We keep losing orders from people who build benchtop mass spectrometers. They want one small turbomolecular pump with its drive electronics on board, not a pump, a rack box and a loom. I'd like to sell 1,200 a year, so aim for about €1,600 each in parts and labour. At their port it must pull at least 40 L/s of nitrogen and reach 1e-8 mbar, with a small backing pump holding 0.1 mbar on a KF 16 hose. Their port is a 62 mm bore facing down, with its sealing band 42 to 50 mm in from the face and four M8 threads on a 110 mm circle. Other customers have ordinary ISO-K 63 flanges and should get the same pump. A KF 16 gauge has to read the pressure at the inlet.

It stands on a lab bench until it's fitted: no more than 320 mm high, 150 mm wide and 4.5 kg. Hoses can leave at the front and back. It gets 24 V and at most 120 W. Rooms are 5 to 35 °C and nobody wants a fan. Some labs bake the inlet to 80 °C; they have cooling water at 4 bar on G 1/8 fittings. People will lean on the inlet (200 N), and once it's installed they'll tug the backing hose (150 N) and the gauge (100 N). They let air in by hand between jobs. If the rotor ever lets go, the pieces stay inside. Service must be able to swap the electronics without breaking vacuum.

We're a mid-sized vacuum equipment firm: machine shop, sheet metal, grinding, balancing and clean assembly, plus the usual outside foundries, moulders, stampers, extruders, platers, board assemblers and bearing houses.

The designer's answer:

## Two kinds of inlet, one pump

The ISO-K 63 customers settle the pump's own inlet: a Ø95 flange, 12 mm thick, over a Ø70 bore. The spectrometer port then needs either a second version of the pump's envelope or a separate adapter. A second envelope would split the stock and still need somewhere for the gauge, so I choose the adapter.

It is a Ø132 collar with a Ø62 spigot standing 52.5 mm above it. The O-ring groove lies 43.9 to 49.1 mm up, inside the port's sealing band. The collar is 39 mm thick to seat the gauge's KF 16 clamp, 39 mm wide and 40.4 mm high, on its flat side. The gauge port sits 18 mm up, 1.5 mm below the collar's middle. On the middle, the clamp would stand 0.7 mm above the collar's top, 63.4 mm from the axis, and foul a port face that reaches further. At 18 mm it lies 0.8 mm below the top, more than the play round its screws. The spigot costs pumping speed: behind the groove only 1.8 mm of wall is left round the Ø52 bore.

Four claws hold the pump to the collar. Each screw sits between the claw's heel and nose, so about a third of its tension reaches the flange: 6 kN in the screw gives 2 kN.

## Where the electronics go

Beside the pump, a 53.5 mm deep case would make the width 66 + 44 + 53.5 = 163.5 mm, over the limit. Front and back belong to the gauge and the hose. Underneath, the case is 104 × 118 mm and the whole stands 295 mm high, which fits. That includes an aluminium foot plate, 140 mm square and 5 mm thick, held under the case by four M3 screws.

A steel bracket stays screwed to the pump's base. Four M5 screws through posts join it to the case, and one plug carries all the wiring. Undoing these frees the electronics and touches no vacuum seal.

## Speed and blading

The Ø70 bore sets the rotor at Ø69.2. The first row sweeps π(3.46² − 1.8²) = 27.4 cm², on which nitrogen arrives at 11.8 L/s per cm², or 323 L/s. Catching a fifth to a quarter of that needs blades moving at a good part of molecular speed. At 75,000 rpm the tips run at 0.0346 × 7,854 = 272 m/s.

From 0.1 mbar to 1e-8 mbar is a ratio of ten million, or 4.3 for each of eleven rotor rows. The blades go from 42° at the inlet, to capture, down to 12° at the exhaust, to compress.

The rotor is 7075-T6. Blade root stress is 2,810 × 7,854² × (0.0346² − 0.018²)/2 = 76 MPa, against a yield of about 500. The hollow lower end carries more: as a plain ring about 100 MPa at its bore, before the blades' pull and the balancing holes' notches, which must still be worked out.

## Carrying the rotor

Magnetic bearings would need no lubricant, but their sensors and amplifiers don't fit the cost aim. A ball bearing at each end would put lubricant and a spider in the inlet. I hang the rotor above two bought hybrid bearings, rated at 90,000 rpm, both on the exhaust side. Its lower end is hollow, and 13.8 mm of it reaches down round the upper bearing's column, which shortens the overhang.

The lower bearing locates the spindle. The upper one slides in a stainless liner and is pushed up by a 25 N wave spring. It must slide: over the 65 mm between bearings, the aluminium housing outgrows the steel shaft by about 0.03 mm in 40 K. O-rings round the liner and the lower bearing damp vibration.

The rotor is shrunk on with 0.025 mm of interference. Heating it to 120 °C opens the bore by 0.021 mm, and liquid nitrogen shrinks the shaft by about 0.016 mm, so it drops on.

## A motor without a shaft seal

A seal on the 8 mm shaft would rub at 31 m/s. So the induction motor runs in the backing vacuum, every seal is static, and the leads leave through a hermetic six-pin socket. They are PTFE-insulated, and a PTFE guard keeps their slack off the shaft.

The controller raises 24 V to 78 V, because 54 V between phases peaks at 76 V. It drives the motor at up to 1,250 Hz, one turn of the field per cycle.

## Stators and the burst wall

Ten stator discs lie between the rotor rows. They must go in from the side, so each is two halves. That makes 24,000 halves a year, which pays for progressive dies in 0.2 mm stainless strip; milling them would not meet the cost aim. Turned aluminium spacers nest on each other and clamp the rims, and an 80 N wave washer takes up the stack's tolerance.

Spacers and envelope together put about 5 mm of aluminium round the rotor at the thinnest place, the neck under the inlet flange. Six M3 screws hold the envelope; at 2.1 kN shear each on a 41 mm radius they bear about 520 N·m. A rotor that stops in under 1.2 ms exceeds that, so the burst test must size them too.

For venting, an M5 plug with a Ø18 plastic knob lets air past a flat on its thread and through a 1.5 mm hole in one spacer.

## Cooling

The motor is shrunk into the body, so its heat goes straight into 40 fins. At 15 W running, over an estimated 0.12 m² and 5 to 6 W/m²K, the pump warms by 21 to 25 K. A water passage crosses the body for labs that bake. At 4 bar its thinnest wall, 3.2 mm beside the threads, sees about 0.6 MPa, under a hundredth of what A356 bears. The ports face sideways, so elbow fittings must turn the hoses to the front.

## How the pieces are made

The body has fins, a duct and side ports, so it is investment cast in A356, machined and nickel-plated. Milling 40 fin gaps from billet would be slow at this volume. Envelope, spacers, bottom cover, sleeves, adapter and vent knob are turned. The shaft is turned, hardened and ground. Claws and posts are sawn from extruded bar, the foot plate from 5 mm plate. Case and bracket are punched and folded steel, which needs no dedicated dies.

The rotor's 334 blades are milled from a turned blank. The tightest channel is only 1.0 mm wide, so the cutter must be thinner and the job is slow.

Motor, bearings, springs, socket, plug, elbow, centring rings and fasteners are bought.

## Order of assembly

Thermistor, motor and socket go into the body, then the lead guard, liner and spring. The spindle is clamped up and balanced outside, using eight M3 holes in each of two planes. It is taken apart below the upper bearing and lowered in. Sleeves, motor cage, lower bearing and cover follow from below. Stators and spacers are stacked from the bottom up, then the envelope closes them in. Foreline stub, vent plug with its knob, bracket, controller on its foot plate and adapter come last.

## Check against the brief

Not in the model below yet: the burst stop, which holds up its release, the foot plate's holes for bench screws, and the tee for ISO-K 63 customers.

- **Speed, 40 L/s:** to be tested. I estimate 70 L/s at the pump flange behind its splinter screen and about 47 at the spigot's end.
- **1e-8 mbar:** to be tested. At 0.1 mbar nitrogen's free path, about 0.7 mm, is shorter than the 1.0 mm blade channels, so the lowest rows compress less; each row's share must be worked out first.
- **Interfaces:** ISO-K 63, KF 16, G 1/8 and the M8 circle are met as drawn. The spigot is drawn at the nominal 62 mm, so its sliding fit must come from the tolerance. The gauge port is in the adapter, so ISO-K 63 customers, who use the bare pump, need one of their own. They get a bought ISO-K 63 tee with a KF 16 side port, packed loose in the box with its centring ring and claws. Even 180 mm long with a 66 mm bore, it passes 12.1 × 6.6³/18 = 193 L/s, which brings the estimated 70 L/s down to about 51.
- **Height, width, mass:** met as drawn, at 295 mm, 140 mm over the foot plate, and 3.9 kg. The burst stop may add 24 mm of height and 0.5 kg at most.
- **Supply:** estimated 90 W at a start; to be tested.
- **35 °C without a fan:** to be tested. The pump may reach 35 + 25 = 60 °C. Baking at 80 °C with water connected is also to be tested.
- **Hand load, 200 N:** the pump stays upright on the bench under a load straight down; strength to be tested. The bracket bends at about 50 MPa; the hood's 1 mm top must still be worked out. On the collar's rim, 16 mm outside the flat of the case's floor, 200 N would tip the pump if it stood on the bare case: 3.2 N·m against 1.8 from its weight. At the back the two would be level, at 2.0. So it stands on the foot plate, whose edges lie 70 mm from the axis, 4 mm outside the collar's rim, and the load presses it down instead. A slanted lean is still open: with 200 N on the rim, 242 mm up, about 14 N sideways tips the pump, so the foot plate needs holes for screwing it to the bench.
- **Hose and gauge pulls:** the stub sees about 13 MPa and the elbow tube about 11. Tightness under the pull is to be tested.
- **Venting by hand:** met, by the plug's Ø18 knob; the time it takes is to be tested. At 60 °C the plug's bare steel can burn fingers, while plastic can be held for up to a minute, so the knob covers the whole head. After a bake, the pump must cool to 60 °C before it is vented.
- **Burst:** missed until the pump's flange is kept from turning; the wall is to be tested. The claws are the weak spot. At a friction of 0.2 they hold about 126 N·m, so a rotor with an estimated 2.5 kJ that stops in under 5 ms would twist the pump beneath them. A positive stop, sized by a burst test, must keep the pump's flange from turning; its shape and its seat on the collar are still to be worked out. A plain ISO-K 63 flange is round and gives it nothing to catch, so there it must tie the pump to the instrument's frame.
- **Swapping electronics:** met, with one plug and four screws.
- **€1,600:** not costed. Ball bearings, stamped stators, the cast body and the folded case serve it; the milled rotor works against it, and slitting its blades with saws is the first saving to try.

One more risk: I estimate the second critical speed near 61,000 rpm, below running speed. The spindle must pass it on every start, so damping needs proving on the first units.

design.py (build123d, millimetres) builds the pieces and their assembly, and ends with product, the parts list, where each made piece names the folder of its shop programs. Its other words: bodies: what moves as one, the first standing still; joins: how the copies of a body hold; joints: a tree, each at 0 in the pose drawn; loose: taken away before the rest moves; order: each copy with the way it comes from, and how far; show: about six seconds of the product at work; comes_out: pulls right out; yearly: how many are made in a year; spec: the ratings, loads, sizes and flows of such a product; harnesses: wires and cables with their ends, holds and runs, cut to length. Part 1 of 2:

FILE: design.py
"""Turbomolecular pump, 70 L/s, with inlet adapter and onboard controller."""
import math
from build123d import *

# Controller case
SHEET, BEND_R, RELIEF, LAP_GAP = 1, 1, 0.5, 0.05
CASE_W, CASE_D, CASE_H, SIDE_SEAM = 104, 118, 53.5, 26
CHASSIS_D = CASE_D - 2 * (SHEET + LAP_GAP)
PANEL_W = CASE_W - 2 * SHEET - 0.6
# Folded walls: turn about z, outside reach, width, height
CHASSIS_WALLS = [(0, CHASSIS_D / 2, PANEL_W, 14), (90, CASE_W / 2, CHASSIS_D, SIDE_SEAM),
                 (270, CASE_W / 2, CHASSIS_D, SIDE_SEAM), (180, CHASSIS_D / 2, PANEL_W, CASE_H - 2)]
HOOD_LIP, FLARE_L, FLARE = 12.5, 4.5, 20  # the flared rear lip gathers the chassis before the latch does
HOOD_WALLS = [(180, CASE_D / 2, PANEL_W, HOOD_LIP), (90, CASE_W / 2, CASE_D, CASE_H - SIDE_SEAM),
              (270, CASE_W / 2, CASE_D, CASE_H - SIDE_SEAM), (0, CASE_D / 2, PANEL_W, CASE_H - 0.2)]
VENTS, VENT_PITCH, VENT_W, VENT_L, VENT_Z = 16, 5.85, 2.6, 24.5, 26
REAR_VENTS, REAR_VENT_L, REAR_VENT_AT = 10, 13, (-16, 29.5)
LATCH_X, LATCH_Z, LATCH_WINDOW = 25, 8, (9.6, 8.6)
TAB_W, TAB_L, TAB_RISE, TAB_ROOT = 8.6, 4.4, 8, 8.4
FRONT_SCREW, REAR_SCREWS = (-27.5, 10), [(-40, 47), (40, 47)]
COLLAR_H, CASE_HOLE = 1.1, 3.8  # drawn collars, tapped M3, and the holes over them
GLAND_AT, GLAND_HOLE, EARTH_AT, EARTH_HOLE = (26, 27), 12.2, (42, 15), 4
BOND_AT, LUG_T = (28, 44), 0.8  # the pump's earth core has its own stud inside the rear wall
JACK_AT, JACK_HOLE, DSUB_AT, DSUB_WINDOW = (-30, 14), 10.5, (-2, 14), (33, 14)
BOARD_W, BOARD_D, BOARD_T, BOARD_Y, BOARD_Z = 96, 104, 1.6, 4.4, 6
BOARD_HOLES = [(x, y) for x in (-43, 43) for y in (-45, 45)]
DSUB_SPAN, DSUB_BACK, PUMP_HEADER = 25, 9.12, (30, 26)  # D-sub 9
STANDOFF_M3, CLINCH_M5, HAT_GAP = 4.2, 6.4, 5
HAT_W, HAT_TOP, HAT_D, HAT_T = 103, 101, 114, 1.5
HAT_H = HAT_GAP + HAT_T
POST_R, POST_W, POST_H, POST_ANGLES = 50, 14, 11.5, (49.5, 130.5, 229.5, 310.5)
FOOT_W, FOOT_T, FOOT_CORNER = 140, 5, 10  # reaches past the adapter's collar, so a hand on its rim can't tip the pump
FOOT_SCREWS = [(x, y) for x in (-35, 35) for y in (-40, 40)]
BASE = FOOT_T + CASE_H + HAT_H

# Pump body; heights count from the pump's base
BODY_R, SEAM, PUMP_H = 44, 63.5, 133.9
FINS, FIN_ROOT, FIN_TIP, FIN_DRAFT, FIN_Z = 40, 33, 1.3, 0.8, 0.3
WATER_Y, WATER_Z, WATER_BLOCK, WATER_RELIEF, WATER_BORE, G18, G18_DEEP = -33.3, 53.4, 30, 17, 8.8, 9.728, 10  # G 1/8
FORE_ANGLE, FORE_Z, FORE_FACE, DUCT_R, DUCT_D, DUCT_Z = 90, 36.9, 54, 28, 10, 29
BREATHER_R, BREATHER_D = 17, 3  # the motor room empties past the upper bearing
SOCKET_ANGLE, SOCKET_Z, WIRE_HOLE = 27, 52.5, 8
SOCKET_W, SOCKET_T, SOCKET_PITCH, SOCKET_TAP = 21, 2, 16, 7  # square flange, four M2.5
LEAD_ROOM, LEAD_DEEP, LEAD_FUNNEL, SOCKET_SEAL = 12, 12, 10, 16  # the wire hole's inner edge is rounded by hand
PORT_R, PORT_D, PORT_SPOT, PORT_SEAL, PORT_THREAD, PORT_DEEP = 42, 15, 21, 18.8, 11.5, 13.5  # M15 x 1
SEAL_DEEP = 1.15  # glands of the 1.5 mm O-rings
JOINT_SEAL_Z, JOINT_SEAL_W = 67, 2.2
# Six M3 screws, sunk between the fins, draw the envelope onto the body's shoulder
JOINT_R, JOINT_HEAD_Z, JOINT_SLOT, JOINT_TAP, JOINT_ANGLES = 41, 44.5, 5.8, 7, (4.5, 67.5, 112.5, 175.5, 211.5, 328.5)
COVER_R, COVER_T, COVER_SCREW_R = 33, 4.5, 28
COVER_NIP, END_PLAY = 0.05, 0.1  # the cover clamps the bearing housing and leaves the bearing free
BASE_TAPS = [(3, 30, 7), (4, 90, 8)]  # thread, first angle, depth
MOTOR_R, MOTOR_Z, MOTOR_L, MOTOR_ROOF, CAGE_R = 20, 27, 20, 57, 7.5
MOTOR_SEAT_R, ENTRY_R = MOTOR_R - 0.02, MOTOR_R + 0.2  # the stator drops into the body at 100 C
BEARING_R, BEARING_W, LOWER_Z, UPPER_Z, SPRING_H = 9.5, 6, 11, 76, 1
SHOULDER_R, DAMPER_PLAY, DAMPER_DEEP, DAMPER_W, DAMPERS = 8, 0.06, 0.8, 1.5, (1.5, 4.5)
LINER_R, LINER_Z, LINER_PLAY, SLEEVE_R = 10.5, 74, 0.01, 5
LEAD_R, LEAD_L = 0.3, 0.8  # lead-ins of seats and bores
HOUSING_R, HOUSING_FLANGE = 22, 7.5
PLENUM_Z, COLUMN_R, COLUMN_TOP = 65, 15, 82.5
SENSOR_ANGLE, SENSOR_R, SENSOR_HOLE, SENSOR_TOP, SENSOR_L = 55, 12, 3.1, 72, 12

# Wiring
WINDING_R, WINDING_BORE_R, WINDING_H = 16, 9, 5
WINDING_TOP = MOTOR_Z + MOTOR_L + WINDING_H
GUARD_R, GUARD_BORE_R, GUARD_FOOT, GUARD_RIM_R, GUARD_SEAT_Z, GUARD_PLAY = 7.9, 6.25, 49, 8.9, 72, 0.1
TAIL_ANGLE, TAIL_R, TAIL_BOSS = 110, 13.5, (5, 5, 4)  # the motor's leads leave a boss of its potting, along the wall
SLACK_Z, MOTOR_SLACK_R, SENSOR_SLACK_R = WINDING_TOP + 2, 16, 10
MOTOR_LEAD_L, SENSOR_LEAD_L = 95, 85  # they reach the socket while it is held 45 off its seat
CABLE_D, GLAND_GRIP, JACKET_IN = 6.8, 14, 10  # the gland clamps 3.5 to 7
LOOP_L, LOOP_VIA = 200, [32, 125, 75]  # behind the pump, beside the foreline
CORE_L, CORE_VIA = 40, [27, 33, 43]  # an arch under the post screw, with slack to unplug
BOND_L, BOND_VIA = 60, [[12, 39, 36], [4, 50, 46]]  # the earth core is the last to come taut

# Blading
VANE_R, TIP_R, BORE_R, RIM_R, STACK_R, STACK_Z = 34.4, 34.6, 35, 37, 38, 72
BLADE_T, VANES, STATOR_T, AXIAL_GAP, HUB_GAP, LIP = 0.4, 40, 0.2, 0.7, 0.4, 0.5
SPOKE, INNER_RIM, END_SPOKE, STACK_SPRING_H = 0.8, 1.2, 1, 1.2  # the end spokes stand 1 degree inside the split
VANE_PITCH = (180 - 2 * END_SPOKE) / (VANES // 2)
SHORT, TALL = 4.9, 6.8  # stage pitches
# Stator kinds: radius of the hub inside it, vane angle
LOWER, MIDDLE, UPPER = (25.5, 12), (22, 12), (18, 24)
STAGES = [LOWER] * 3 + [MIDDLE] * 3 + [UPPER] * 4
SEATS = [STACK_Z + SHORT * min(i, 6) + TALL * max(i - 6, 0) for i in range(11)]
ROW_ANGLES = [12] * 4 + [18] * 3 + [26, 26, 34, 42]
ROW_BLADES = [24] * 4 + [30] * 3 + [34, 34, 40, 40]
ROW_HEIGHTS = [2.1] * 7 + [3, 3, 3, 4.5]
ROW_FEET = [seat - AXIAL_GAP - min(high, 3) for seat, high in zip(SEATS, ROW_HEIGHTS)]
ROW_HUBS = [kind[0] for kind in [LOWER] + STAGES]
ROTOR_TOP = ROW_FEET[-1] + ROW_HEIGHTS[-1]
BELL_R, HUB_Z, HUB_TOP, HUB_BORE, CUP_R = 16.5, 86, 106, 9, 11
SHRINK = 0.025  # the seat is ground to suit the bore; rotor at 120 C at most, shaft from liquid nitrogen
TRIM_HOLES, TRIM_TAP, TRIM_PLANES = 8, 4, [(14.5, ROTOR_TOP + 0.5, 0), (21, ROW_FEET[0] - 0.5, 180)]  # radius, height, turn
SHAFT_END, SHAFT_TOP, SHAFT_R, CAGE_PLAY, BEARING_FIT = 5, 115, 3.75, 0.006, 0.004  # bearing seats k5
SHAFT_VENT, RELIEF_VENT = 2, 1.2  # they empty the thread relief under the rotor nut

# Envelope, vent and adapter
NECK_R, SHOULDER_Z, NECK_Z = 40, 99, 103.5
ISO_R, ISO_T, ISO_RECESS, RING_WEB, GROOVE_CORNER = 47.5, 12, 4.5, 3.9, 1  # ISO-K 63
KF_R, KF_T, KF_RECESS_R, KF_RECESS, KF_BORE_R, KF_SLOPE = 15, 3, 8.6, 2.5, 8, math.tan(math.radians(15))  # KF 16
PLUG_Z, PLUG_SEAT, PLUG_END, PLUG_R, PLUG_L, PLUG_FLAT = 90, 43.7, 57.2, 5.5, 5.2, 1.9
PLUG_SPOT, PLUG_SEAL, VENT_HOLE = 12.5, (7.8, 0.75), 1.5
KNOB_R, KNOB_FOOT, KNOB_ROOF, KNOB_PLAY = 9, 1.5, 2, 0.05
COLLAR_Z = BASE + PUMP_H + RING_WEB
COLLAR_R, COLLAR_T, COLLAR_FLAT, GAUGE_Z = 66, 39, 63, 18  # the gauge's clamp stays below the collar's top
SPIGOT_R, SPIGOT_TOP, SPIGOT_BORE_R = 31, 91.5, 26
SPIGOT_SEAL_Z, SPIGOT_SEAL_R, SPIGOT_SEAL_W = 85.5, 27.8, 5.2  # squeezed 20%, fitted with vacuum grease
BOLT_R, CLAW_ANGLE, CLAW_W, CLAW_H, CLAW_TAP = 55, 30, 16, 23.4, 16
MOUNT_ANGLE, MOUNT_HOLE, MOUNT_BORE = 60, 9, (19, 12)  # ISO-F 63 bolt circle
CLAMP_W, CLAMP_T, CLAMP_SPLIT, CLAMP_GAP, CLAMP_CORNER = 39, 9.5, 1.4, 0.4, 2
CLAMP_BORE_R, CLAMP_SEAT_R, CLAMP_BOLT_R, CLAMP_TAP = 13, 15.3, 19.05, 11
ELBOW_A, ELBOW_BEND, ELBOW_TUBE_R = 40, 30, 9.525
CAP_R, CAP_T, CAP_BOSS, CAP_BOSS_H = 34, 0.8, 47.6, 2
PITCH = {2.5: 0.45, 3: 0.5, 4: 0.7, 5: 0.8, 8: 1.25}
RUN_OUT = 1.2  # relief behind an M5 thread
UP = (Align.CENTER, Align.CENTER, Align.MIN)


def radial(angle, r, z):
    """A place at radius r whose z axis points away from the pump's axis."""
    return Rot(0, 0, angle) * Pos(r, 0, z) * Rot(0, 90, 0)


def kf_back(r):
    """Thickness of a KF 16 flange at radius r."""
    return KF_T + (KF_R - r) * KF_SLOPE


def band(r0, r1, z0, z1):
    return [(r0, z0), (r1, z0), (r1, z1), (r0, z1)]


def turned(profile, *grooves):
    with BuildPart() as piece:
        with BuildSketch(Plane.XZ):
            Polygon(*profile, align=None)
            for groove in grooves:
                Polygon(*groove, align=None, mode=Mode.SUBTRACT)
        revolve(axis=Axis.Z)
    return piece.part


def damper_grooves(r, z):
    return [band(SHOULDER_R, r + DAMPER_DEEP, z + at - DAMPER_W / 2, z + at + DAMPER_W / 2) for at in DAMPERS]


def tapped(d, pitch, deep):
    """A blind tapped hole below z = 0, drilled three pitches deeper."""
    core, floor = (d - pitch) / 2, -deep - 3 * pitch
    return turned([(0, 0), (d / 2, 0), (d / 2, -deep), (core, -deep), (core, floor), (0, floor)])


def fin_gaps():
    """The tapered gaps between the fins; they stop under the water block, the ports and the envelope's screws."""
    gaps, half, outer = [], 180 / FINS, BODY_R + 1.5
    for i in range(FINS):
        angle = half * (2 * i + 1)
        top = (43.5 if abs(angle - 270) < 54 or angle in JOINT_ANGLES else 25 if abs(angle - FORE_ANGLE) < 18
               else 40 if abs(angle - SOCKET_ANGLE) < 18 else 60)
        low = outer * math.tan(math.radians(half)) - FIN_TIP / 2
        high = low - top * math.tan(math.radians(FIN_DRAFT))
        with BuildPart() as gap:
            with BuildSketch(Plane.YZ.offset(outer)) as section:
                Polygon((-low, -1), (low, -1), (high, top), (-high, top), align=None)
                fillet(section.vertices().group_by(Axis.Y)[-1], 1.6)
            extrude(amount=outer - FIN_ROOT, dir=(-1, 0, 0), taper=half)
            fillet(gap.faces().sort_by(Axis.X)[0].edges(), 0.5)
        gaps.append(Rot(0, 0, angle) * gap.part)
    return gaps


PILOT_R, JOINT_SEAL_R, UPPER_SEAT_R, LOWER_SEAT_R = STACK_R - 0.03, STACK_R - SEAL_DEEP, LINER_R + DAMPER_PLAY, BEARING_R + DAMPER_PLAY
BODY_TOP = [(BORE_R, STACK_Z), (RIM_R, STACK_Z), (RIM_R, STACK_Z + LIP), (PILOT_R - LEAD_R, STACK_Z + LIP),
            (PILOT_R, STACK_Z + LIP - LEAD_L), (PILOT_R, SEAM), (BODY_R, SEAM)]
BODY_BORE = [(COVER_R + 0.5, FIN_Z), (COVER_R + 0.5, COVER_T + COVER_NIP), (HOUSING_R + 2.1, COVER_T + COVER_NIP),
             (HOUSING_R + 2.1, COVER_T + SEAL_DEEP), (HOUSING_R + 0.1, COVER_T + SEAL_DEEP),
             (HOUSING_R + 0.1, HOUSING_FLANGE), (ENTRY_R, HOUSING_FLANGE), (ENTRY_R, MOTOR_Z - LEAD_L),
             (MOTOR_SEAT_R, MOTOR_Z), (MOTOR_SEAT_R, MOTOR_Z + MOTOR_L),
             (MOTOR_R - 1, MOTOR_Z + MOTOR_L), (MOTOR_R - 1, MOTOR_ROOF), (SHOULDER_R, MOTOR_ROOF)]
BODY_SEAT = [(SHOULDER_R, GUARD_SEAT_Z), (GUARD_RIM_R + GUARD_PLAY, GUARD_SEAT_Z), (GUARD_RIM_R + GUARD_PLAY, LINER_Z),
             (UPPER_SEAT_R, LINER_Z), (UPPER_SEAT_R, COLUMN_TOP - LEAD_L), (UPPER_SEAT_R + LEAD_R, COLUMN_TOP)]
JOINT_GROOVE = band(JOINT_SEAL_R, STACK_R, JOINT_SEAL_Z - JOINT_SEAL_W / 2, JOINT_SEAL_Z + JOINT_SEAL_W / 2)
JOINT_SCREWS = [Rot(0, 0, angle) * Pos(JOINT_R, 0) for angle in JOINT_ANGLES]
FORE_PORT, SOCKET_PORT = radial(FORE_ANGLE, PORT_R, FORE_Z), radial(SOCKET_ANGLE, PORT_R, SOCKET_Z)
SOCKET_SCREWS = GridLocations(SOCKET_PITCH, SOCKET_PITCH, 2, 2).locations
SENSOR, TAIL = Rot(0, 0, SENSOR_ANGLE) * Pos(SENSOR_R, 0), Rot(0, 0, TAIL_ANGLE) * Pos(TAIL_R, 0)


def make_body():
    with BuildPart() as body:
        add(turned(BODY_BORE + BODY_SEAT + [(COLUMN_R, COLUMN_TOP), (COLUMN_R, PLENUM_Z), (BORE_R, PLENUM_Z)]
                   + BODY_TOP + [(BODY_R, FIN_Z)], JOINT_GROOVE, *damper_grooves(LINER_R, UPPER_Z)))
        add(fin_gaps(), mode=Mode.SUBTRACT)
        for side in (-1, 1):  # water ports, each at the end of a relief for its fitting
            face = Plane.YZ.offset(side * WATER_BLOCK / 2)
            with BuildSketch(face):
                with Locations((WATER_Y - 5, WATER_Z)):
                    SlotCenterToCenter(10, WATER_RELIEF)
            extrude(amount=side * BODY_R, mode=Mode.SUBTRACT)
            for d, deep in ((G18, G18_DEEP), (WATER_BORE, WATER_BLOCK / 2)):
                with BuildSketch(face):
                    with Locations((WATER_Y, WATER_Z)):
                        Circle(d / 2)
                extrude(amount=-side * deep, mode=Mode.SUBTRACT)
        with BuildSketch(), Locations(*JOINT_SCREWS), Locations((2, 0)):
            SlotCenterToCenter(4, JOINT_SLOT)
        extrude(amount=JOINT_HEAD_Z, mode=Mode.SUBTRACT)
        with Locations(*JOINT_SCREWS):
            Cylinder(1.7, SEAM, align=UP, mode=Mode.SUBTRACT)
        with Locations(FORE_PORT):
            Cylinder(PORT_SPOT / 2, 5, align=UP, mode=Mode.SUBTRACT)
            Hole(PORT_SEAL / 2, SEAL_DEEP)
            Hole(PORT_D / 2, PORT_THREAD)
            Hole(PORT_D / 2 - 0.5, PORT_DEEP)
        with Locations(SOCKET_PORT):
            Box(SOCKET_W + 2, BODY_R, 5, align=UP, mode=Mode.SUBTRACT)
            Hole(SOCKET_SEAL / 2, SEAL_DEEP)
            Hole(LEAD_ROOM / 2, LEAD_DEEP)
            with Locations((0, 0, -LEAD_DEEP)):
                CounterSinkHole(WIRE_HOLE / 2, LEAD_FUNNEL / 2, PORT_R - LEAD_DEEP - WINDING_R, 90)
            with Locations(*SOCKET_SCREWS):
                add(tapped(2.5, PITCH[2.5], SOCKET_TAP), mode=Mode.SUBTRACT)
        with Locations((0, DUCT_R, DUCT_Z)):
            Cylinder(DUCT_D / 2, PLENUM_Z - DUCT_Z, align=UP, mode=Mode.SUBTRACT)
        with Locations((-BREATHER_R, 0, MOTOR_ROOF)):
            Cylinder(BREATHER_D / 2, PLENUM_Z - MOTOR_ROOF, align=UP, mode=Mode.SUBTRACT)
        with Locations(SENSOR * Pos(0, 0, MOTOR_ROOF)):
            Cylinder(SENSOR_HOLE / 2, SENSOR_TOP - MOTOR_ROOF, align=UP, mode=Mode.SUBTRACT)
        for d, start, deep in BASE_TAPS:
            with Locations((0, 0, COVER_T)), PolarLocations(COVER_SCREW_R, 3, start):
                add(Rot(180, 0, 0) * tapped(d, PITCH[d], deep), mode=Mode.SUBTRACT)
    return body.part


STACK_TOP = SEATS[-1] + STACK_SPRING_H
ENVELOPE_OUT = [(BODY_R - 0.4, SEAM), (BODY_R, SEAM + 0.4), (BODY_R, SHOULDER_Z), (NECK_R, NECK_Z), (NECK_R, PUMP_H - ISO_T),
                (ISO_R, PUMP_H - ISO_T), (ISO_R, PUMP_H)]
ENVELOPE_IN = [(BORE_R, PUMP_H), (BORE_R, STACK_TOP), (STACK_R, STACK_TOP), (STACK_R, SEAM + 1.8), (STACK_R + 0.5, SEAM)]
CLAW_GROOVE = band(NECK_R, ISO_R - 2.5, PUMP_H - ISO_T, PUMP_H - ISO_T + 2)
RIM_GROOVE = band(ISO_R - 1.5, ISO_R, PUMP_H - 7.5, PUMP_H - 4.5)
VENT_GALLERY = band(STACK_R, STACK_R + 0.5, PLUG_Z - 2, PLUG_Z + 1)


def make_envelope():
    with BuildPart() as envelope:
        add(turned(ENVELOPE_OUT + ENVELOPE_IN, CLAW_GROOVE, RIM_GROOVE, VENT_GALLERY))
        floor = CLAW_GROOVE[-1][1]
        fillet(envelope.edges().filter_by_position(Axis.Z, floor - 0.1, floor + 0.1).filter_by(GeomType.CIRCLE), GROOVE_CORNER)
        with Locations((0, 0, SEAM)), Locations(*JOINT_SCREWS):
            add(Rot(180, 0, 0) * tapped(3, PITCH[3], JOINT_TAP), mode=Mode.SUBTRACT)
        with Locations(radial(-90, PLUG_SEAT, PLUG_Z)):
            Cylinder(PLUG_SPOT / 2, 2, align=UP, mode=Mode.SUBTRACT)
            Hole(PLUG_SEAL[0] / 2, PLUG_SEAL[1])
            Hole(2.5, 8)
    return envelope.part


HUB_MOUTH = [(HUB_BORE / 2, HUB_Z + LEAD_L), (HUB_BORE / 2 + LEAD_R, HUB_Z)]


def make_rotor():
    with BuildPart() as rotor:
        for foot, high, angle, hub, count in zip(ROW_FEET, ROW_HEIGHTS, ROW_ANGLES, ROW_HUBS, ROW_BLADES):
            chord = (high - BLADE_T * math.cos(math.radians(angle))) / math.sin(math.radians(angle))
            with BuildPart(mode=Mode.PRIVATE) as blade:  # its upper edge leads
                with BuildSketch(Plane.YZ.offset(hub - 1)):
                    Rectangle(chord, BLADE_T, rotation=angle)
                extrude(amount=TIP_R)
                Cylinder(TIP_R, 2 * high, rotation=(0, 0, 180), mode=Mode.INTERSECT)
            with Locations((0, 0, foot + high / 2)), PolarLocations(0, count, 180 / count):
                add(blade.part)
        steps = [(ROW_HUBS[i + k], ROW_FEET[i] + ROW_HEIGHTS[i] + 0.1) for i in (3, 6) for k in (0, 1)]
        add(turned([(BELL_R, ROW_FEET[0] - 0.5), (ROW_HUBS[0], ROW_FEET[0] - 0.5), *steps, (ROW_HUBS[-1], ROTOR_TOP + 0.5),
                    (CUP_R, ROTOR_TOP + 0.5), (CUP_R, HUB_TOP), (HUB_BORE / 2, HUB_TOP), *HUB_MOUTH, (BELL_R, HUB_Z)]))
        for r, z, turn in TRIM_PLANES:  # two balancing planes; the vented trim screws differ from pump to pump and are left out
            with Locations((0, 0, z)), PolarLocations(r, TRIM_HOLES):
                add(Rot(turn, 0, 0) * tapped(3, PITCH[3], TRIM_TAP), mode=Mode.SUBTRACT)
    return rotor.part


def vane_outline(hub):
    """A vane in the flat, from its own spoke along x to the next one."""
    pitch, inner = math.radians(VANE_PITCH), hub + HUB_GAP + INNER_RIM
    free_edge = [(x, SPOKE / 2 / math.cos(pitch) - x * math.tan(pitch)) for x in (inner, VANE_R)]
    return [(inner, -SPOKE / 2), *free_edge, (VANE_R, -SPOKE / 2)]


def stator(hub, angle):
    """Half a stator disc; its vanes fill the ring from spoke to spoke and lean against the rotor's blades."""
    with BuildPart() as vane:
        with BuildSketch():
            Polygon(*vane_outline(hub), align=None)
        extrude(amount=STATOR_T)
    with BuildPart() as half:
        with BuildSketch():
            Circle(RIM_R - 0.1)
            Circle(hub + HUB_GAP, mode=Mode.SUBTRACT)
            split(bisect_by=Plane.YZ.offset(0.05))
        extrude(amount=STATOR_T)
        with PolarLocations(0, VANES // 2, END_SPOKE + VANE_PITCH - 90, 180 - 2 * END_SPOKE):
            add(vane.part, mode=Mode.SUBTRACT)
            add(vane.part.rotate(Axis((0, -SPOKE / 2, 0), (1, 0, 0)), -angle))
    return half.part


def make_lower_stator():
    return stator(*LOWER)


def make_middle_stator():
    return stator(*MIDDLE)


def make_upper_stator():
    return stator(*UPPER)


SPACER_R, REBATE_R, REBATE = STACK_R - 0.05, RIM_R - 0.04, 0.5


def spacer(pitch):
    seat = pitch - STATOR_T
    return turned(band(BORE_R, SPACER_R, 0, seat + LIP), band(0, RIM_R, seat, seat + LIP), band(REBATE_R, STACK_R, 0, REBATE))


def make_short_spacer():
    return spacer(SHORT)


def make_tall_spacer():
    return spacer(TALL)


def make_vent_spacer():
    with BuildPart() as ring:
        add(spacer(SHORT))
        with Locations(radial(-90, STACK_R, SHORT / 2)):
            Hole(VENT_HOLE / 2, 5)
    return ring.part


# Shaft from its lower end: radius, top of the step
SHAFT_STEPS = [(2.5, LOWER_Z + 0.2), (3 + BEARING_FIT / 2, LOWER_Z + BEARING_W + 0.5), (SHAFT_R - CAGE_PLAY / 2, UPPER_Z + 0.3),
               (4 + BEARING_FIT / 2, UPPER_Z + BEARING_W), (5.5, HUB_Z), ((HUB_BORE + SHRINK) / 2, HUB_TOP - 2), (4, SHAFT_TOP)]
LOWER_RELIEF, UPPER_RELIEF = band(1.95, 2.5, LOWER_Z + 0.2 - RUN_OUT, LOWER_Z + 0.2), band(3.1, 4, HUB_TOP - 2, HUB_TOP)


def make_shaft():
    with BuildPart() as shaft:
        foot = SHAFT_END
        for r, top in SHAFT_STEPS:
            with Locations((0, 0, foot)):
                Cylinder(r, top - foot, align=UP)
            foot = top
        rims = shaft.edges().filter_by(GeomType.CIRCLE).sort_by(Axis.Z)
        chamfer([rims[0], rims[-1]], 0.5)
        chamfer(shaft.edges().sort_by_distance((HUB_BORE / 2, 1, HUB_TOP - 2))[0], LEAD_R)
        add([turned(LOWER_RELIEF), turned(UPPER_RELIEF)], mode=Mode.SUBTRACT)
        with Locations((0, 0, SHAFT_TOP)):
            Hole(SHAFT_VENT / 2, SHAFT_TOP - HUB_TOP + 2)
        with Locations(radial(90, 0, HUB_TOP - 1)):
            Hole(RELIEF_VENT / 2)
    return shaft.part


# The shaft nut clamps both inner rings, both sleeves and the cage against the collar; undone, they all come off downward
def make_long_sleeve():
    return turned(band(SHAFT_R, SLEEVE_R, MOTOR_Z + MOTOR_L, UPPER_Z))


def make_short_sleeve():
    return turned(band(SHAFT_R, SLEEVE_R, LOWER_Z + BEARING_W, MOTOR_Z))


LINER_BORE_R = BEARING_R + LINER_PLAY
LINER_OUT = [(LINER_R - LEAD_R, LINER_Z), (LINER_R, LINER_Z + LEAD_L), (LINER_R, COLUMN_TOP)]
LINER_IN = [(LINER_BORE_R + LEAD_R, COLUMN_TOP), (LINER_BORE_R, COLUMN_TOP - LEAD_L), (LINER_BORE_R, UPPER_Z - SPRING_H),
            (CAGE_R, UPPER_Z - SPRING_H), (CAGE_R, LINER_Z)]


def make_bearing_liner():
    """The damping rings grip the liner, so the upper bearing slides freely on its spring inside it."""
    return turned(LINER_OUT + LINER_IN)


GUARD_TOP = LINER_Z - 2 * GUARD_PLAY
GUARD_OUT = [(GUARD_R - 1, GUARD_FOOT), (GUARD_R, GUARD_FOOT + 2), (GUARD_R, GUARD_SEAT_Z), (GUARD_RIM_R, GUARD_SEAT_Z), (GUARD_RIM_R, GUARD_TOP)]


def make_lead_guard():
    """It hangs under the liner, reaches into the end winding and walls the leads' slack off from the shaft."""
    return turned(GUARD_OUT + [(GUARD_BORE_R, GUARD_TOP), (GUARD_BORE_R, GUARD_FOOT)])


HOUSING_TOP = LOWER_Z + BEARING_W + 2
HOUSING_OUT = [(MOTOR_R - 0.5, HOUSING_TOP), (ENTRY_R - 0.02, HOUSING_TOP - LEAD_L), (ENTRY_R - 0.02, HOUSING_FLANGE),
               (HOUSING_R, HOUSING_FLANGE), (HOUSING_R, COVER_T)]
HOUSING_IN = [(LOWER_SEAT_R + LEAD_R, COVER_T), (LOWER_SEAT_R, COVER_T + LEAD_L), (LOWER_SEAT_R, LOWER_Z + BEARING_W),
              (SHOULDER_R, LOWER_Z + BEARING_W), (SHOULDER_R, HOUSING_TOP)]


def make_bearing_housing():
    return turned(HOUSING_OUT + HOUSING_IN, *damper_grooves(BEARING_R, LOWER_Z))


COVER_BOSS = LOWER_Z - END_PLAY
COVER_OUT = [(BEARING_R - 0.1, COVER_BOSS), (BEARING_R - 0.1, COVER_T), (COVER_R, COVER_T), (COVER_R, 0)]
COVER_GROOVE, COVER_WELL = band(COVER_R - 0.5, COVER_R, 2, 3), 3.5


def make_bottom_cover():
    with BuildPart() as cover:  # its boss is the lower bearing's back stop
        add(turned(COVER_OUT + [(0, 0), (0, COVER_WELL), (SHOULDER_R, COVER_WELL), (SHOULDER_R, COVER_BOSS)], COVER_GROOVE))
        with PolarLocations(COVER_SCREW_R, 3, BASE_TAPS[0][1]), Locations(Rot(180, 0, 0)):
            CounterSinkHole(1.7, 3.45, COVER_T, 90)
        with PolarLocations(COVER_SCREW_R, 3, BASE_TAPS[1][1]):
            Hole(2.25)
    return cover.part


STUB_L, STUB_NECK_R, STUB_THREAD, STUB_KEY, STUB_KEY_TOP = FORE_FACE - PORT_R, 10, 10, 10, 2
STUB_OUT = [(PORT_D / 2 - 0.7, -STUB_THREAD), (PORT_D / 2, 0.7 - STUB_THREAD), (PORT_D / 2, 0), (STUB_NECK_R, 0),
            (STUB_NECK_R, STUB_L - kf_back(STUB_NECK_R)), (KF_R, STUB_L - KF_T), (KF_R, STUB_L)]
STUB_IN = [(KF_RECESS_R, STUB_L), (KF_RECESS_R, STUB_L - KF_RECESS), (KF_BORE_R, STUB_L - KF_RECESS)]
PORT_RELIEF = band(PORT_D / 2 - 0.6, PORT_D / 2, -3, -1)  # the plain collar behind it is the O-ring's inner wall


def make_foreline_stub():
    with BuildPart() as stub:
        add(turned(STUB_OUT + STUB_IN + [(KF_BORE_R, STUB_KEY_TOP), (0, STUB_KEY_TOP), (0, -STUB_THREAD)], PORT_RELIEF))
        with BuildSketch():  # the passage takes a hexagon key
            RegularPolygon(STUB_KEY / 2, 6, major_radius=False)
        extrude(amount=STUB_L, both=True, mode=Mode.SUBTRACT)
    return stub.part


PLUG_H = PLUG_END - PLUG_SEAT
PLUG_OUT = [(1.9, -PLUG_L), (2.5, 0.6 - PLUG_L), (2.5, 0), (PLUG_R - 0.7, 0), (PLUG_R - 0.7, 5), (PLUG_R, 5.7),
            (PLUG_R, PLUG_H - 0.5), (PLUG_R - 0.5, PLUG_H)]
PLUG_RELIEF = band(1.85, 2.5, -RUN_OUT, 0)


def make_vent_plug():
    with BuildPart() as plug:
        add(turned(PLUG_OUT + [(0, PLUG_H), (0, -PLUG_L)], PLUG_RELIEF))  # the head's knurl is drawn plain
        with Locations((PLUG_FLAT + 1, 0, -PLUG_L)):  # air passes this flat once the plug is loosened
            Box(2, 6, PLUG_L - 1, align=UP, mode=Mode.SUBTRACT)
    return plug.part


def make_vent_knob():
    """It is glued over the plug's knurl and keeps fingers off the hot steel."""
    bore, top = PLUG_R + KNOB_PLAY, PLUG_H + KNOB_ROOF
    return turned([(bore, KNOB_FOOT), (KNOB_R, KNOB_FOOT), (KNOB_R, top - 1), (KNOB_R - 1, top), (0, top), (0, PLUG_H), (bore, PLUG_H)])


ADAPTER_OUT = [(SPIGOT_R - 0.5, SPIGOT_TOP), (SPIGOT_R, SPIGOT_TOP - 1), (SPIGOT_R, COLLAR_T), (COLLAR_R - 0.6, COLLAR_T),
               (COLLAR_R, COLLAR_T - 0.6), (COLLAR_R, 0.6), (COLLAR_R - 0.6, 0)]
ADAPTER_IN = [(BORE_R, 0), (BORE_R, ISO_RECESS), (BORE_R - 1.5, ISO_RECESS), (BORE_R - 1.5, COLLAR_T - 10),
              (SPIGOT_BORE_R, COLLAR_T - 2.5), (SPIGOT_BORE_R, SPIGOT_TOP)]
SPIGOT_GROOVE = band(SPIGOT_SEAL_R, SPIGOT_R, SPIGOT_SEAL_Z - SPIGOT_SEAL_W / 2, SPIGOT_SEAL_Z + SPIGOT_SEAL_W / 2)


def make_adapter():
    with BuildPart() as adapter:
        add(turned(ADAPTER_OUT + ADAPTER_IN, SPIGOT_GROOVE))
        with PolarLocations(BOLT_R, 4, CLAW_ANGLE):
            add(Rot(180, 0, 0) * tapped(8, PITCH[8], CLAW_TAP), mode=Mode.SUBTRACT)
        with PolarLocations(BOLT_R, 4, MOUNT_ANGLE), Locations(Rot(180, 0, 0)):
            CounterBoreHole(MOUNT_HOLE / 2, MOUNT_BORE[0] / 2, MOUNT_BORE[1], COLLAR_T)
        with Locations(radial(-90, COLLAR_FLAT, GAUGE_Z)):  # KF 16 recess, with four clamp screws
            Box(2 * COLLAR_T, COLLAR_R, 5, align=UP, mode=Mode.SUBTRACT)
            CounterBoreHole(KF_BORE_R, KF_RECESS_R, KF_RECESS, COLLAR_FLAT - SPIGOT_BORE_R)
            with PolarLocations(CLAMP_BOLT_R, 4, 45):
                add(tapped(4, PITCH[4], CLAMP_TAP), mode=Mode.SUBTRACT)
    return adapter.part


# Claw section: radius, height over the collar's underside, corner radius
CLAW_NOSE, CLAW_THROAT = -RING_WEB - ISO_T + 2, -RING_WEB - ISO_T - 0.4
CLAW = [(63, 0, 0.5), (60, 0, 0.5), (60, -3, 0.5), (ISO_R + 0.5, -3, 1.5), (ISO_R + 0.5, CLAW_THROAT, 0.4),
        (ISO_R - 3.7, CLAW_THROAT, 0.4), (ISO_R - 3.7, CLAW_NOSE, 0.5), (NECK_R + 0.5, CLAW_NOSE, 0.5),
        (NECK_R + 0.5, -CLAW_H, 5), (63, -CLAW_H, 2.5)]
# Post section about its screw; the tongue reaches between two fins
POST_HALF = [(BODY_R - POST_R - 5, 2, 0.5), (BODY_R - POST_R + 0.2, 2.4, 0.4), (BODY_R - POST_R + 0.2, POST_W / 2, 0.5),
             (3, POST_W / 2, 1), (7, 3, 1)]
POST = POST_HALF + [(x, -y, r) for x, y, r in reversed(POST_HALF)]


def section(corners):
    with BuildSketch() as outline:
        Polygon(*[corner[:2] for corner in corners], align=None)
        for x, y, r in corners:
            fillet(outline.vertices().sort_by_distance((x, y, 0))[0], r)
    return outline.sketch


def make_claw():
    with BuildPart() as claw:
        extrude(Plane.XZ * Pos(-BOLT_R, 0) * section(CLAW), CLAW_W / 2, both=True)
        Hole(4.25)
    return claw.part


def make_post():
    with BuildPart() as post:
        extrude(section(POST), POST_H, dir=(0, 0, 1))
        Hole(2.75)
    return post.part


def clamp_seat(r):
    return RING_WEB - CLAMP_GAP + kf_back(r)


def make_clamp_half():
    with BuildPart() as clamp:
        with BuildSketch():
            RectangleRounded(CLAMP_W, CLAMP_W + CLAMP_SPLIT, CLAMP_CORNER)
            split(bisect_by=Plane.ZX.offset(CLAMP_SPLIT / 2))
        extrude(amount=CLAMP_T)
        add(Rot(0, 0, -90) * turned([(0, 0), (CLAMP_SEAT_R, 0), (CLAMP_SEAT_R, clamp_seat(CLAMP_SEAT_R)),
                    (CLAMP_BORE_R, clamp_seat(CLAMP_BORE_R)), (CLAMP_BORE_R, CLAMP_T), (0, CLAMP_T)]), mode=Mode.SUBTRACT)
        with PolarLocations(CLAMP_BOLT_R, 2, 45, 180):
            Hole(2.25)
    return clamp.part


def make_dust_cap():
    top, slant = CAP_BOSS / 2, CAP_BOSS / 2 + CAP_BOSS_H
    with BuildPart() as cap:  # the embossed boss centres it in the spigot
        with BuildSketch():
            RegularPolygon(CAP_R, 8)
            Circle(slant, mode=Mode.SUBTRACT)
        extrude(amount=CAP_T)
        add(turned([(0, CAP_BOSS_H), (top, CAP_BOSS_H), (slant, 0), (slant, CAP_T), (top, CAP_BOSS_H + CAP_T), (0, CAP_BOSS_H + CAP_T)]))
    return cap.part


CORNER = SHEET + BEND_R + RELIEF


def tray(walls):
    """A floor with four folded walls and relieved corners."""
    reaches = {turn: reach for turn, reach, _, _ in walls}
    with BuildPart() as pan:
        for turn, reach, wide, high in walls:
            with BuildPart(mode=Mode.PRIVATE) as wall:
                with BuildSketch(Plane.YZ) as fold:
                    Polygon((0, 0), (0, SHEET), (SHEET - reach, SHEET), (SHEET - reach, high), (-reach, high), (-reach, 0), align=None)
                    fillet(fold.vertices().sort_by_distance((SHEET - reach, SHEET, 0))[0], BEND_R)
                    fillet(fold.vertices().sort_by_distance((-reach, 0, 0))[0], BEND_R + SHEET)
                extrude(amount=reaches[(turn + 90) % 360] - CORNER, both=True)
                with Locations((0, SHEET / 2 - reach, CORNER)):
                    Box(wide, SHEET, high - CORNER, align=UP)
            add(Rot(0, 0, turn) * wall.part)
    return pan.part


def make_chassis():
    front, rear = Plane.XZ.offset(CHASSIS_D / 2), Plane.XZ.offset(-CHASSIS_D / 2)
    with BuildPart() as chassis:
        add(tray(CHASSIS_WALLS))
        for wall, screws, inward in ((front, [FRONT_SCREW], -1), (rear, REAR_SCREWS, 1)):
            for d, mode in ((3 + SHEET, Mode.ADD), (3, Mode.SUBTRACT)):
                with BuildSketch(wall), Locations(*screws):
                    Circle(d / 2)
                extrude(amount=inward * (SHEET + COLLAR_H), mode=mode)
        with Locations((LATCH_X, SHEET / 2 - CHASSIS_D / 2, TAB_ROOT)):  # lanced latch tab
            for lean, mode in ((0, Mode.SUBTRACT), (-TAB_RISE, Mode.ADD)):
                with Locations(Rot(lean, 0, 0)):
                    Box(TAB_W, SHEET, TAB_L, align=(Align.CENTER, Align.CENTER, Align.MAX), mode=mode)
        with BuildSketch(rear):
            with Locations(GLAND_AT):
                Circle(GLAND_HOLE / 2)
            with Locations(EARTH_AT, BOND_AT):
                Circle(EARTH_HOLE / 2)
            with Locations(JACK_AT):
                Circle(JACK_HOLE / 2)
            with Locations(DSUB_AT):
                Rectangle(*DSUB_WINDOW)
            with Locations(REAR_VENT_AT), GridLocations(VENT_PITCH, 0, REAR_VENTS, 1):
                SlotOverall(REAR_VENT_L, VENT_W, rotation=90)
        extrude(amount=SHEET, mode=Mode.SUBTRACT)
        with Locations((0, BOARD_Y)), Locations(*BOARD_HOLES):
            Hole(STANDOFF_M3 / 2)
        with Locations(*FOOT_SCREWS):  # drawn collars, tapped for the foot plate's screws
            Cylinder((3 + SHEET) / 2, SHEET + COLLAR_H, align=UP)
            Hole(1.5)
    return chassis.part


def make_hood():
    with BuildPart() as hood:
        add(Pos(0, 0, CASE_H) * Rot(0, 180, 0) * tray(HOOD_WALLS))
        with Locations(Pos(0, CASE_D / 2 - SHEET, CASE_H - HOOD_LIP) * Rot(FLARE, 0, 0)):
            Box(PANEL_W, SHEET, FLARE_L, align=(Align.CENTER, Align.MIN, Align.MAX))
        with BuildSketch(Plane.XZ.offset(CASE_D / 2)):
            with Locations((0, VENT_Z)), GridLocations(VENT_PITCH, 0, VENTS, 1):
                SlotOverall(VENT_L, VENT_W, rotation=90)
            with Locations((LATCH_X, LATCH_Z)):
                RectangleRounded(*LATCH_WINDOW, 0.5)
            with Locations(FRONT_SCREW):
                Circle(CASE_HOLE / 2)
        extrude(amount=-SHEET, mode=Mode.SUBTRACT)
        with BuildSketch(Plane.XZ.offset(-CASE_D / 2)), Locations(*REAR_SCREWS):
            Circle(CASE_HOLE / 2)
        extrude(amount=SHEET, mode=Mode.SUBTRACT)
        with Locations(*POSTS):
            Hole(CLINCH_M5 / 2)
    return hood.part


POSTS = [Rot(0, 0, angle) * Pos(POST_R, 0) for angle in POST_ANGLES]


def make_bracket():
    with BuildPart() as bracket:
        half = [(HAT_D / 2, 0), (HAT_D / 2, HAT_T), (HAT_TOP / 2, HAT_T), (HAT_TOP / 2, HAT_H), (0, HAT_H),
                (0, HAT_H - HAT_T), (HAT_TOP / 2 - HAT_T, HAT_H - HAT_T), (HAT_TOP / 2 - HAT_T, 0)]
        with BuildSketch(Plane.YZ) as hat:
            Polygon(*half, align=None)
            for corner, r in ((2, BEND_R), (6, BEND_R), (3, BEND_R + HAT_T), (7, BEND_R + HAT_T)):
                fillet(hat.vertices().sort_by_distance((*half[corner], 0))[0], r)
            mirror(about=Plane.YZ)
        extrude(amount=HAT_W / 2, both=True)
        with Locations(*POSTS):
            Hole(2.75)
        with PolarLocations(COVER_SCREW_R, 3, BASE_TAPS[1][1]):
            Hole(2.25)
    return bracket.part


def make_foot_plate():
    with BuildPart() as foot:
        with BuildSketch():
            RectangleRounded(FOOT_W, FOOT_W, FOOT_CORNER)
        extrude(amount=FOOT_T)
        with Locations(*FOOT_SCREWS), Locations(Rot(180, 0, 0)):
            CounterSinkHole(1.7, 3.45, FOOT_T, 90)
    return foot.part


def make_board():
    with BuildPart() as board:
        Box(BOARD_W, BOARD_D, BOARD_T, align=UP)
        with Locations(*BOARD_HOLES, *[(DSUB_AT[0] + side * DSUB_SPAN / 2, BOARD_D / 2 - DSUB_BACK) for side in (-1, 1)]):
            Hole(1.6)
    return board.part


# Bought parts
def ring(bore, outside, high):
    return turned(band(bore / 2, outside / 2, 0, high))


def o_ring(bore, cord):
    with BuildPart() as seal:
        Torus((bore + cord) / 2, cord / 2)
    return seal.part


def screw(d, length, head, key=None):
    """head: its outline from the shank upward; key: hexagon socket, or else a cross recess."""
    top = head[-1][1]
    with BuildPart() as bolt:
        add(turned([(0, -length), (0.38 * d, -length), (d / 2, 0.12 * d - length), *head, (0, top)]))
        with BuildSketch(Plane.XY.offset(top)):
            if key:
                RegularPolygon(key / 2, 6, major_radius=False)
            else:
                Rectangle(d, 0.7)
                Rectangle(0.7, d)
        extrude(amount=-0.55 * (top - head[0][1]), mode=Mode.SUBTRACT)
    return bolt.part


def cap_screw(d, length):
    r, key = {2.5: (2.25, 2), 3: (2.75, 2.5), 4: (3.5, 3), 5: (4.25, 4), 8: (6.5, 6)}[d]
    return screw(d, length, [(d / 2, 0), (r, 0), (r, 0.9 * d), (0.9 * r, d)], key)


def nut(d, flats, high):
    with BuildPart() as hexagon:
        with BuildSketch():
            RegularPolygon(flats / 2, 6, major_radius=False)
            Circle(d / 2, mode=Mode.SUBTRACT)
        extrude(amount=high)
    return hexagon.part


def lock_washer(bore, outside, high):
    with BuildPart() as washer:
        add(ring(bore, outside, high))
        with Locations(Location((outside / 2, 0, high / 2), (30, 0, 0))):
            Box(outside / 2, 0.4, 4 * high, mode=Mode.SUBTRACT)
    return washer.part


def outer_race(inner):
    shields = [band(0, 7.7, z, z + 0.3) for z in (0, BEARING_W - 0.3)]
    return turned(band(inner / 2 + 0.05, BEARING_R, 0, BEARING_W), *shields)


def wave_spring(bore, outside, thick, high, waves):
    """Drawn 0.2 higher than its room, into what it presses on."""
    wave, turns = (high + 0.2 - thick) / 2, [math.radians(30 * i / waves) for i in range(12 * waves)]
    rims = [Edge.make_spline([(r * math.cos(a), r * math.sin(a), wave + wave * math.cos(waves * a)) for a in turns], periodic=True)
            for r in (bore / 2, outside / 2)]
    with BuildPart() as spring:
        extrude(Face.make_surface_from_curves(*rims), amount=thick, dir=(0, 0, 1))
    return spring.part


def make_motor_stator():
    with BuildPart() as motor:
        add(ring(2 * CAGE_R + 0.6, 2 * MOTOR_R, MOTOR_L))
        with Locations((0, 0, -WINDING_H), (0, 0, MOTOR_L)):  # potted end windings
            add(ring(2 * WINDING_BORE_R, 2 * WINDING_R, WINDING_H))
        with Locations(TAIL * Pos(0, 0, MOTOR_L + WINDING_H)):
            Box(*TAIL_BOSS, align=(Align.CENTER, Align.MAX, Align.MIN))
    return motor.part


def centring_ring(bore, lip, web):
    with BuildPart() as carrier:
        Cylinder(lip / 2, 8)
        Cylinder(web / 2, RING_WEB)
        Hole(bore / 2)
    return carrier.part


def make_inlet_centring_ring():
    with BuildPart() as screened:
        add(centring_ring(67, 69.9, 75.6))
        with BuildSketch():  # the 0.7 mm splinter mesh is drawn coarse
            with PolarLocations(0, 2, 0, 180), GridLocations(3, 0, 22, 1):
                Rectangle(0.2, 68)
            Circle(34, mode=Mode.INTERSECT)
        extrude(amount=0.15, both=True)
    return screened.part


def centring_seal(bore, wide):
    with BuildPart() as seal:
        with BuildSketch(Plane.XZ), Locations(((bore + wide) / 2, 0)):
            RectangleRounded(wide, RING_WEB, 0.4 * RING_WEB)  # a round cord, drawn as the faces squeeze it by a quarter
        revolve(axis=Axis.Z)
    return seal.part


def make_elbow():
    with BuildPart() as elbow:
        with BuildLine():
            FilletPolyline((0, 0, KF_T), (0, 0, ELBOW_A), (ELBOW_A - KF_T, 0, ELBOW_A), radius=ELBOW_BEND)
        with BuildSketch(Plane.XY.offset(KF_T)):
            Circle(ELBOW_TUBE_R)
            Circle(KF_BORE_R, mode=Mode.SUBTRACT)
        sweep()
        with Locations(Pos(), Pos(ELBOW_A, 0, ELBOW_A) * Rot(0, -90, 0)):
            add(turned([(KF_RECESS_R, 0), (KF_R, 0), (KF_R, KF_T), (KF_BORE_R, kf_back(KF_BORE_R)),
                        (KF_BORE_R, KF_RECESS), (KF_RECESS_R, KF_RECESS)]))
    return elbow.part


COUPLING_Z, COUPLING_L, PLUG_BEND, PLUG_ARM, SOCKET_NOSE, PIN_R, PIN_L = 12, 7, 30, 14, 3, 2.5, 3
PINS = dict(zip("ABCDEF", PolarLocations(PIN_R, 6, 120)))


def make_socket():
    with BuildPart() as socket:  # its leads are soldered outside; it goes in without turning while their slack is drawn into the motor room
        with BuildSketch():
            RectangleRounded(SOCKET_W, SOCKET_W, 2.5)
            with Locations(*SOCKET_SCREWS):
                Circle(1.4, mode=Mode.SUBTRACT)
        extrude(amount=SOCKET_T)
        add(turned([(0, -SOCKET_NOSE), (LEAD_ROOM / 2 - 0.1, -SOCKET_NOSE), (LEAD_ROOM / 2 - 0.1, 0), (8.5, 0), (8.5, COUPLING_Z),
                    (7, COUPLING_Z), (7, COUPLING_Z + 5), (0, COUPLING_Z + 5)]))
        with Locations((0, 0, -SOCKET_NOSE)), Locations(*PINS.values()):
            Cylinder(0.5, 2 * PIN_L)
    return socket.part


def make_coupling_ring():
    with BuildPart() as coupling:
        add(turned(band(5.75, 10, 0, COUPLING_L), band(0, 7, 0, 5)))
        fillet(coupling.edges().filter_by(GeomType.CIRCLE).group_by(SortBy.RADIUS)[-1], 0.8)
    return coupling.part


def make_cable_plug():
    with BuildPart() as plug:
        with BuildLine():
            FilletPolyline((0, 0, COUPLING_Z + 5), (0, 0, PLUG_BEND), (0, PLUG_ARM, PLUG_BEND), radius=6.5)
        with BuildSketch(Plane.XY.offset(COUPLING_Z + 5)):
            Circle(5.75)
        sweep()
    return plug.part


def make_gland():
    with BuildPart() as gland:
        add(turned([(CABLE_D / 2, -8), (6, -8), (6, 5.5), (8.4, 5.5), (8.4, 16), (6, 22), (CABLE_D / 2, 22)]))
        add(nut(CABLE_D, 15, 3.5))
    return gland.part


def level(z):
    return Pos(0, 0, BASE + z)


def halves(stages):
    return [level(SEATS[i]) * Rot(0, 0, 90 * (i % 2) + turn) for i in stages for turn in (0, 180)]


FORELINE, SOCKET = level(0) * FORE_PORT, level(0) * SOCKET_PORT
VENT = level(0) * radial(-90, PLUG_SEAT, PLUG_Z)
SIDE_PORT = radial(-90, COLLAR_FLAT, COLLAR_Z + GAUGE_Z)
CASE = Pos(0, 0, FOOT_T)  # the case stands on its foot plate
GLAND, EARTH = [CASE * Pos(x, CHASSIS_D / 2, z) * Rot(-90, 0, 0) for x, z in (GLAND_AT, EARTH_AT)]
BOND = CASE * Pos(BOND_AT[0], CHASSIS_D / 2 - SHEET, BOND_AT[1]) * Rot(90, 0, 0)

if __name__ == "__main__":
    lower, middle, upper = make_lower_stator(), make_middle_stator(), make_upper_stator()
    short, tall, claw, post, clamp = make_short_spacer(), make_tall_spacer(), make_claw(), make_post(), make_clamp_half()
    pan_head = [(1.5, 0), (2.8, 0), (2.8, 1.1), (2.4, 1.9), (1.6, 2.4)]
    button_head = [(2, 0), (3.8, 0), (3.8, 0.3), (3, 1.4), (1.6, 2.2)]

    claws = [Pos(0, 0, COLLAR_Z) * at for at in PolarLocations(BOLT_R, 4, CLAW_ANGLE)]
    clamp_bolts = [SIDE_PORT * at * Pos(0, 0, CLAMP_GAP + CLAMP_T) for at in PolarLocations(CLAMP_BOLT_R, 4, 45)]
    cover_bolts, bracket_bolts = [PolarLocations(COVER_SCREW_R, 3, start).locations for _, start, _ in BASE_TAPS]
    case_bolts = [CASE * Pos(x, side * CASE_D / 2, z) * Rot(-90 * side, 0, 0) for side, (x, z) in zip((-1, 1, 1), [FRONT_SCREW] + REAR_SCREWS)]
    clinch_nut = turned(band(2.5, 4.35, -0.9, 2), band(CLINCH_M5 / 2, 4.35, -0.9, 0))
    inlet, down = level(PUMP_H + RING_WEB / 2), Rot(180, 0, 0)
    assembly = Compound(children=[
        level(0) * make_body(),  # Body-1
        level(0) * make_envelope(),  # Envelope-1
        level(0) * make_rotor(),  # Rotor-1
        level(0) * make_shaft(),  # Shaft-1
        level(0) * make_long_sleeve(),  # Long sleeve-1
        level(0) * make_short_sleeve(),  # Short sleeve-1
        level(0) * make_bearing_liner(),  # Bearing liner-1
        level(0) * make_lead_guard(),  # Lead guard-1
        *[at * lower for at in halves(range(3))],  # Lower stator
        *[at * middle for at in halves(range(3, 6))],  # Middle stator
        *[at * upper for at in halves(range(6, 10))],  # Upper stator
        *[level(SEATS[i] + STATOR_T) * short for i in (0, 1, 2, 4, 5)],  # Short spacer
        level(SEATS[3] + STATOR_T) * make_vent_spacer(),  # Vent spacer-1
        *[level(seat + STATOR_T) * tall for seat in SEATS[6:10]],  # Tall spacer
        level(0) * make_bearing_housing(),  # Bearing housing-1
        level(0) * make_bottom_cover(),  # Bottom cover-1
        FORELINE * make_foreline_stub(),  # Foreline stub-1
        VENT * make_vent_plug(),  # Vent plug-1
        VENT * make_vent_knob(),  # Vent knob-1
        Pos(0, 0, COLLAR_Z) * make_adapter(),  # Adapter-1
        *[at * claw for at in claws],  # Claw
        *[SIDE_PORT * Pos(0, 0, CLAMP_GAP) * Rot(0, 0, turn) * clamp for turn in (90, -90)],  # Clamp half
        Pos(0, 0, COLLAR_Z + SPIGOT_TOP + CAP_T) * down * make_dust_cap(),  # Dust cap-1
        CASE * make_chassis(),  # Chassis-1
        CASE * make_hood(),  # Hood-1
        CASE * Pos(0, 0, CASE_H) * make_bracket(),  # Bracket-1
        *[level(0) * at * post for at in POSTS],  # Post
        CASE * Pos(0, BOARD_Y, BOARD_Z) * make_board(),  # Board-1
        Pos() * make_foot_plate(),  # Foot plate-1
        level(MOTOR_Z) * make_motor_stator(),  # Motor stator-1
        level(MOTOR_Z) * ring(2 * SHAFT_R, 2 * CAGE_R, MOTOR_L),  # Motor cage-1
        level(UPPER_Z) * ring(8, 11.5, BEARING_W),  # Upper bearing inner ring-1
        level(UPPER_Z) * outer_race(11.5),  # Upper bearing outer ring-1
        level(LOWER_Z) * ring(6, 10.2, BEARING_W),  # Lower bearing inner ring-1
        level(LOWER_Z) * outer_race(10.2),  # Lower bearing outer ring-1
        *[level(LOWER_Z + at) * o_ring(2 * BEARING_R, 1) for at in DAMPERS],  # Damping ring
        *[level(UPPER_Z + at) * o_ring(2 * LINER_R, 1) for at in DAMPERS],  # Liner damping ring
        level(UPPER_Z - SPRING_H) * wave_spring(15.3, 18.6, 0.25, SPRING_H, 3),  # Wave spring-1
        level(SEATS[-1]) * wave_spring(70.4, 73.8, 0.5, STACK_SPRING_H, 6),  # Stack spring-1
        level(LOWER_Z) * down * nut(5, 8, 5.1),  # Shaft nut-1
        level(HUB_TOP) * nut(8, 13, 8),  # Rotor nut-1
        level(SENSOR_TOP) * SENSOR * down * ring(0, 3, SENSOR_L),  # Thermistor-1
        level(JOINT_SEAL_Z) * o_ring(2 * JOINT_SEAL_R, 1.5),  # Envelope O-ring-1
        *[level(JOINT_HEAD_Z) * at * down * cap_screw(3, 25) for at in JOINT_SCREWS],  # Envelope screw
        level(COVER_T + SEAL_DEEP / 2) * o_ring(2 * HOUSING_R, 1.5),  # Cover O-ring-1
        FORELINE * Pos(0, 0, -SEAL_DEEP / 2) * o_ring(PORT_D, 1.5),  # Port O-ring-1
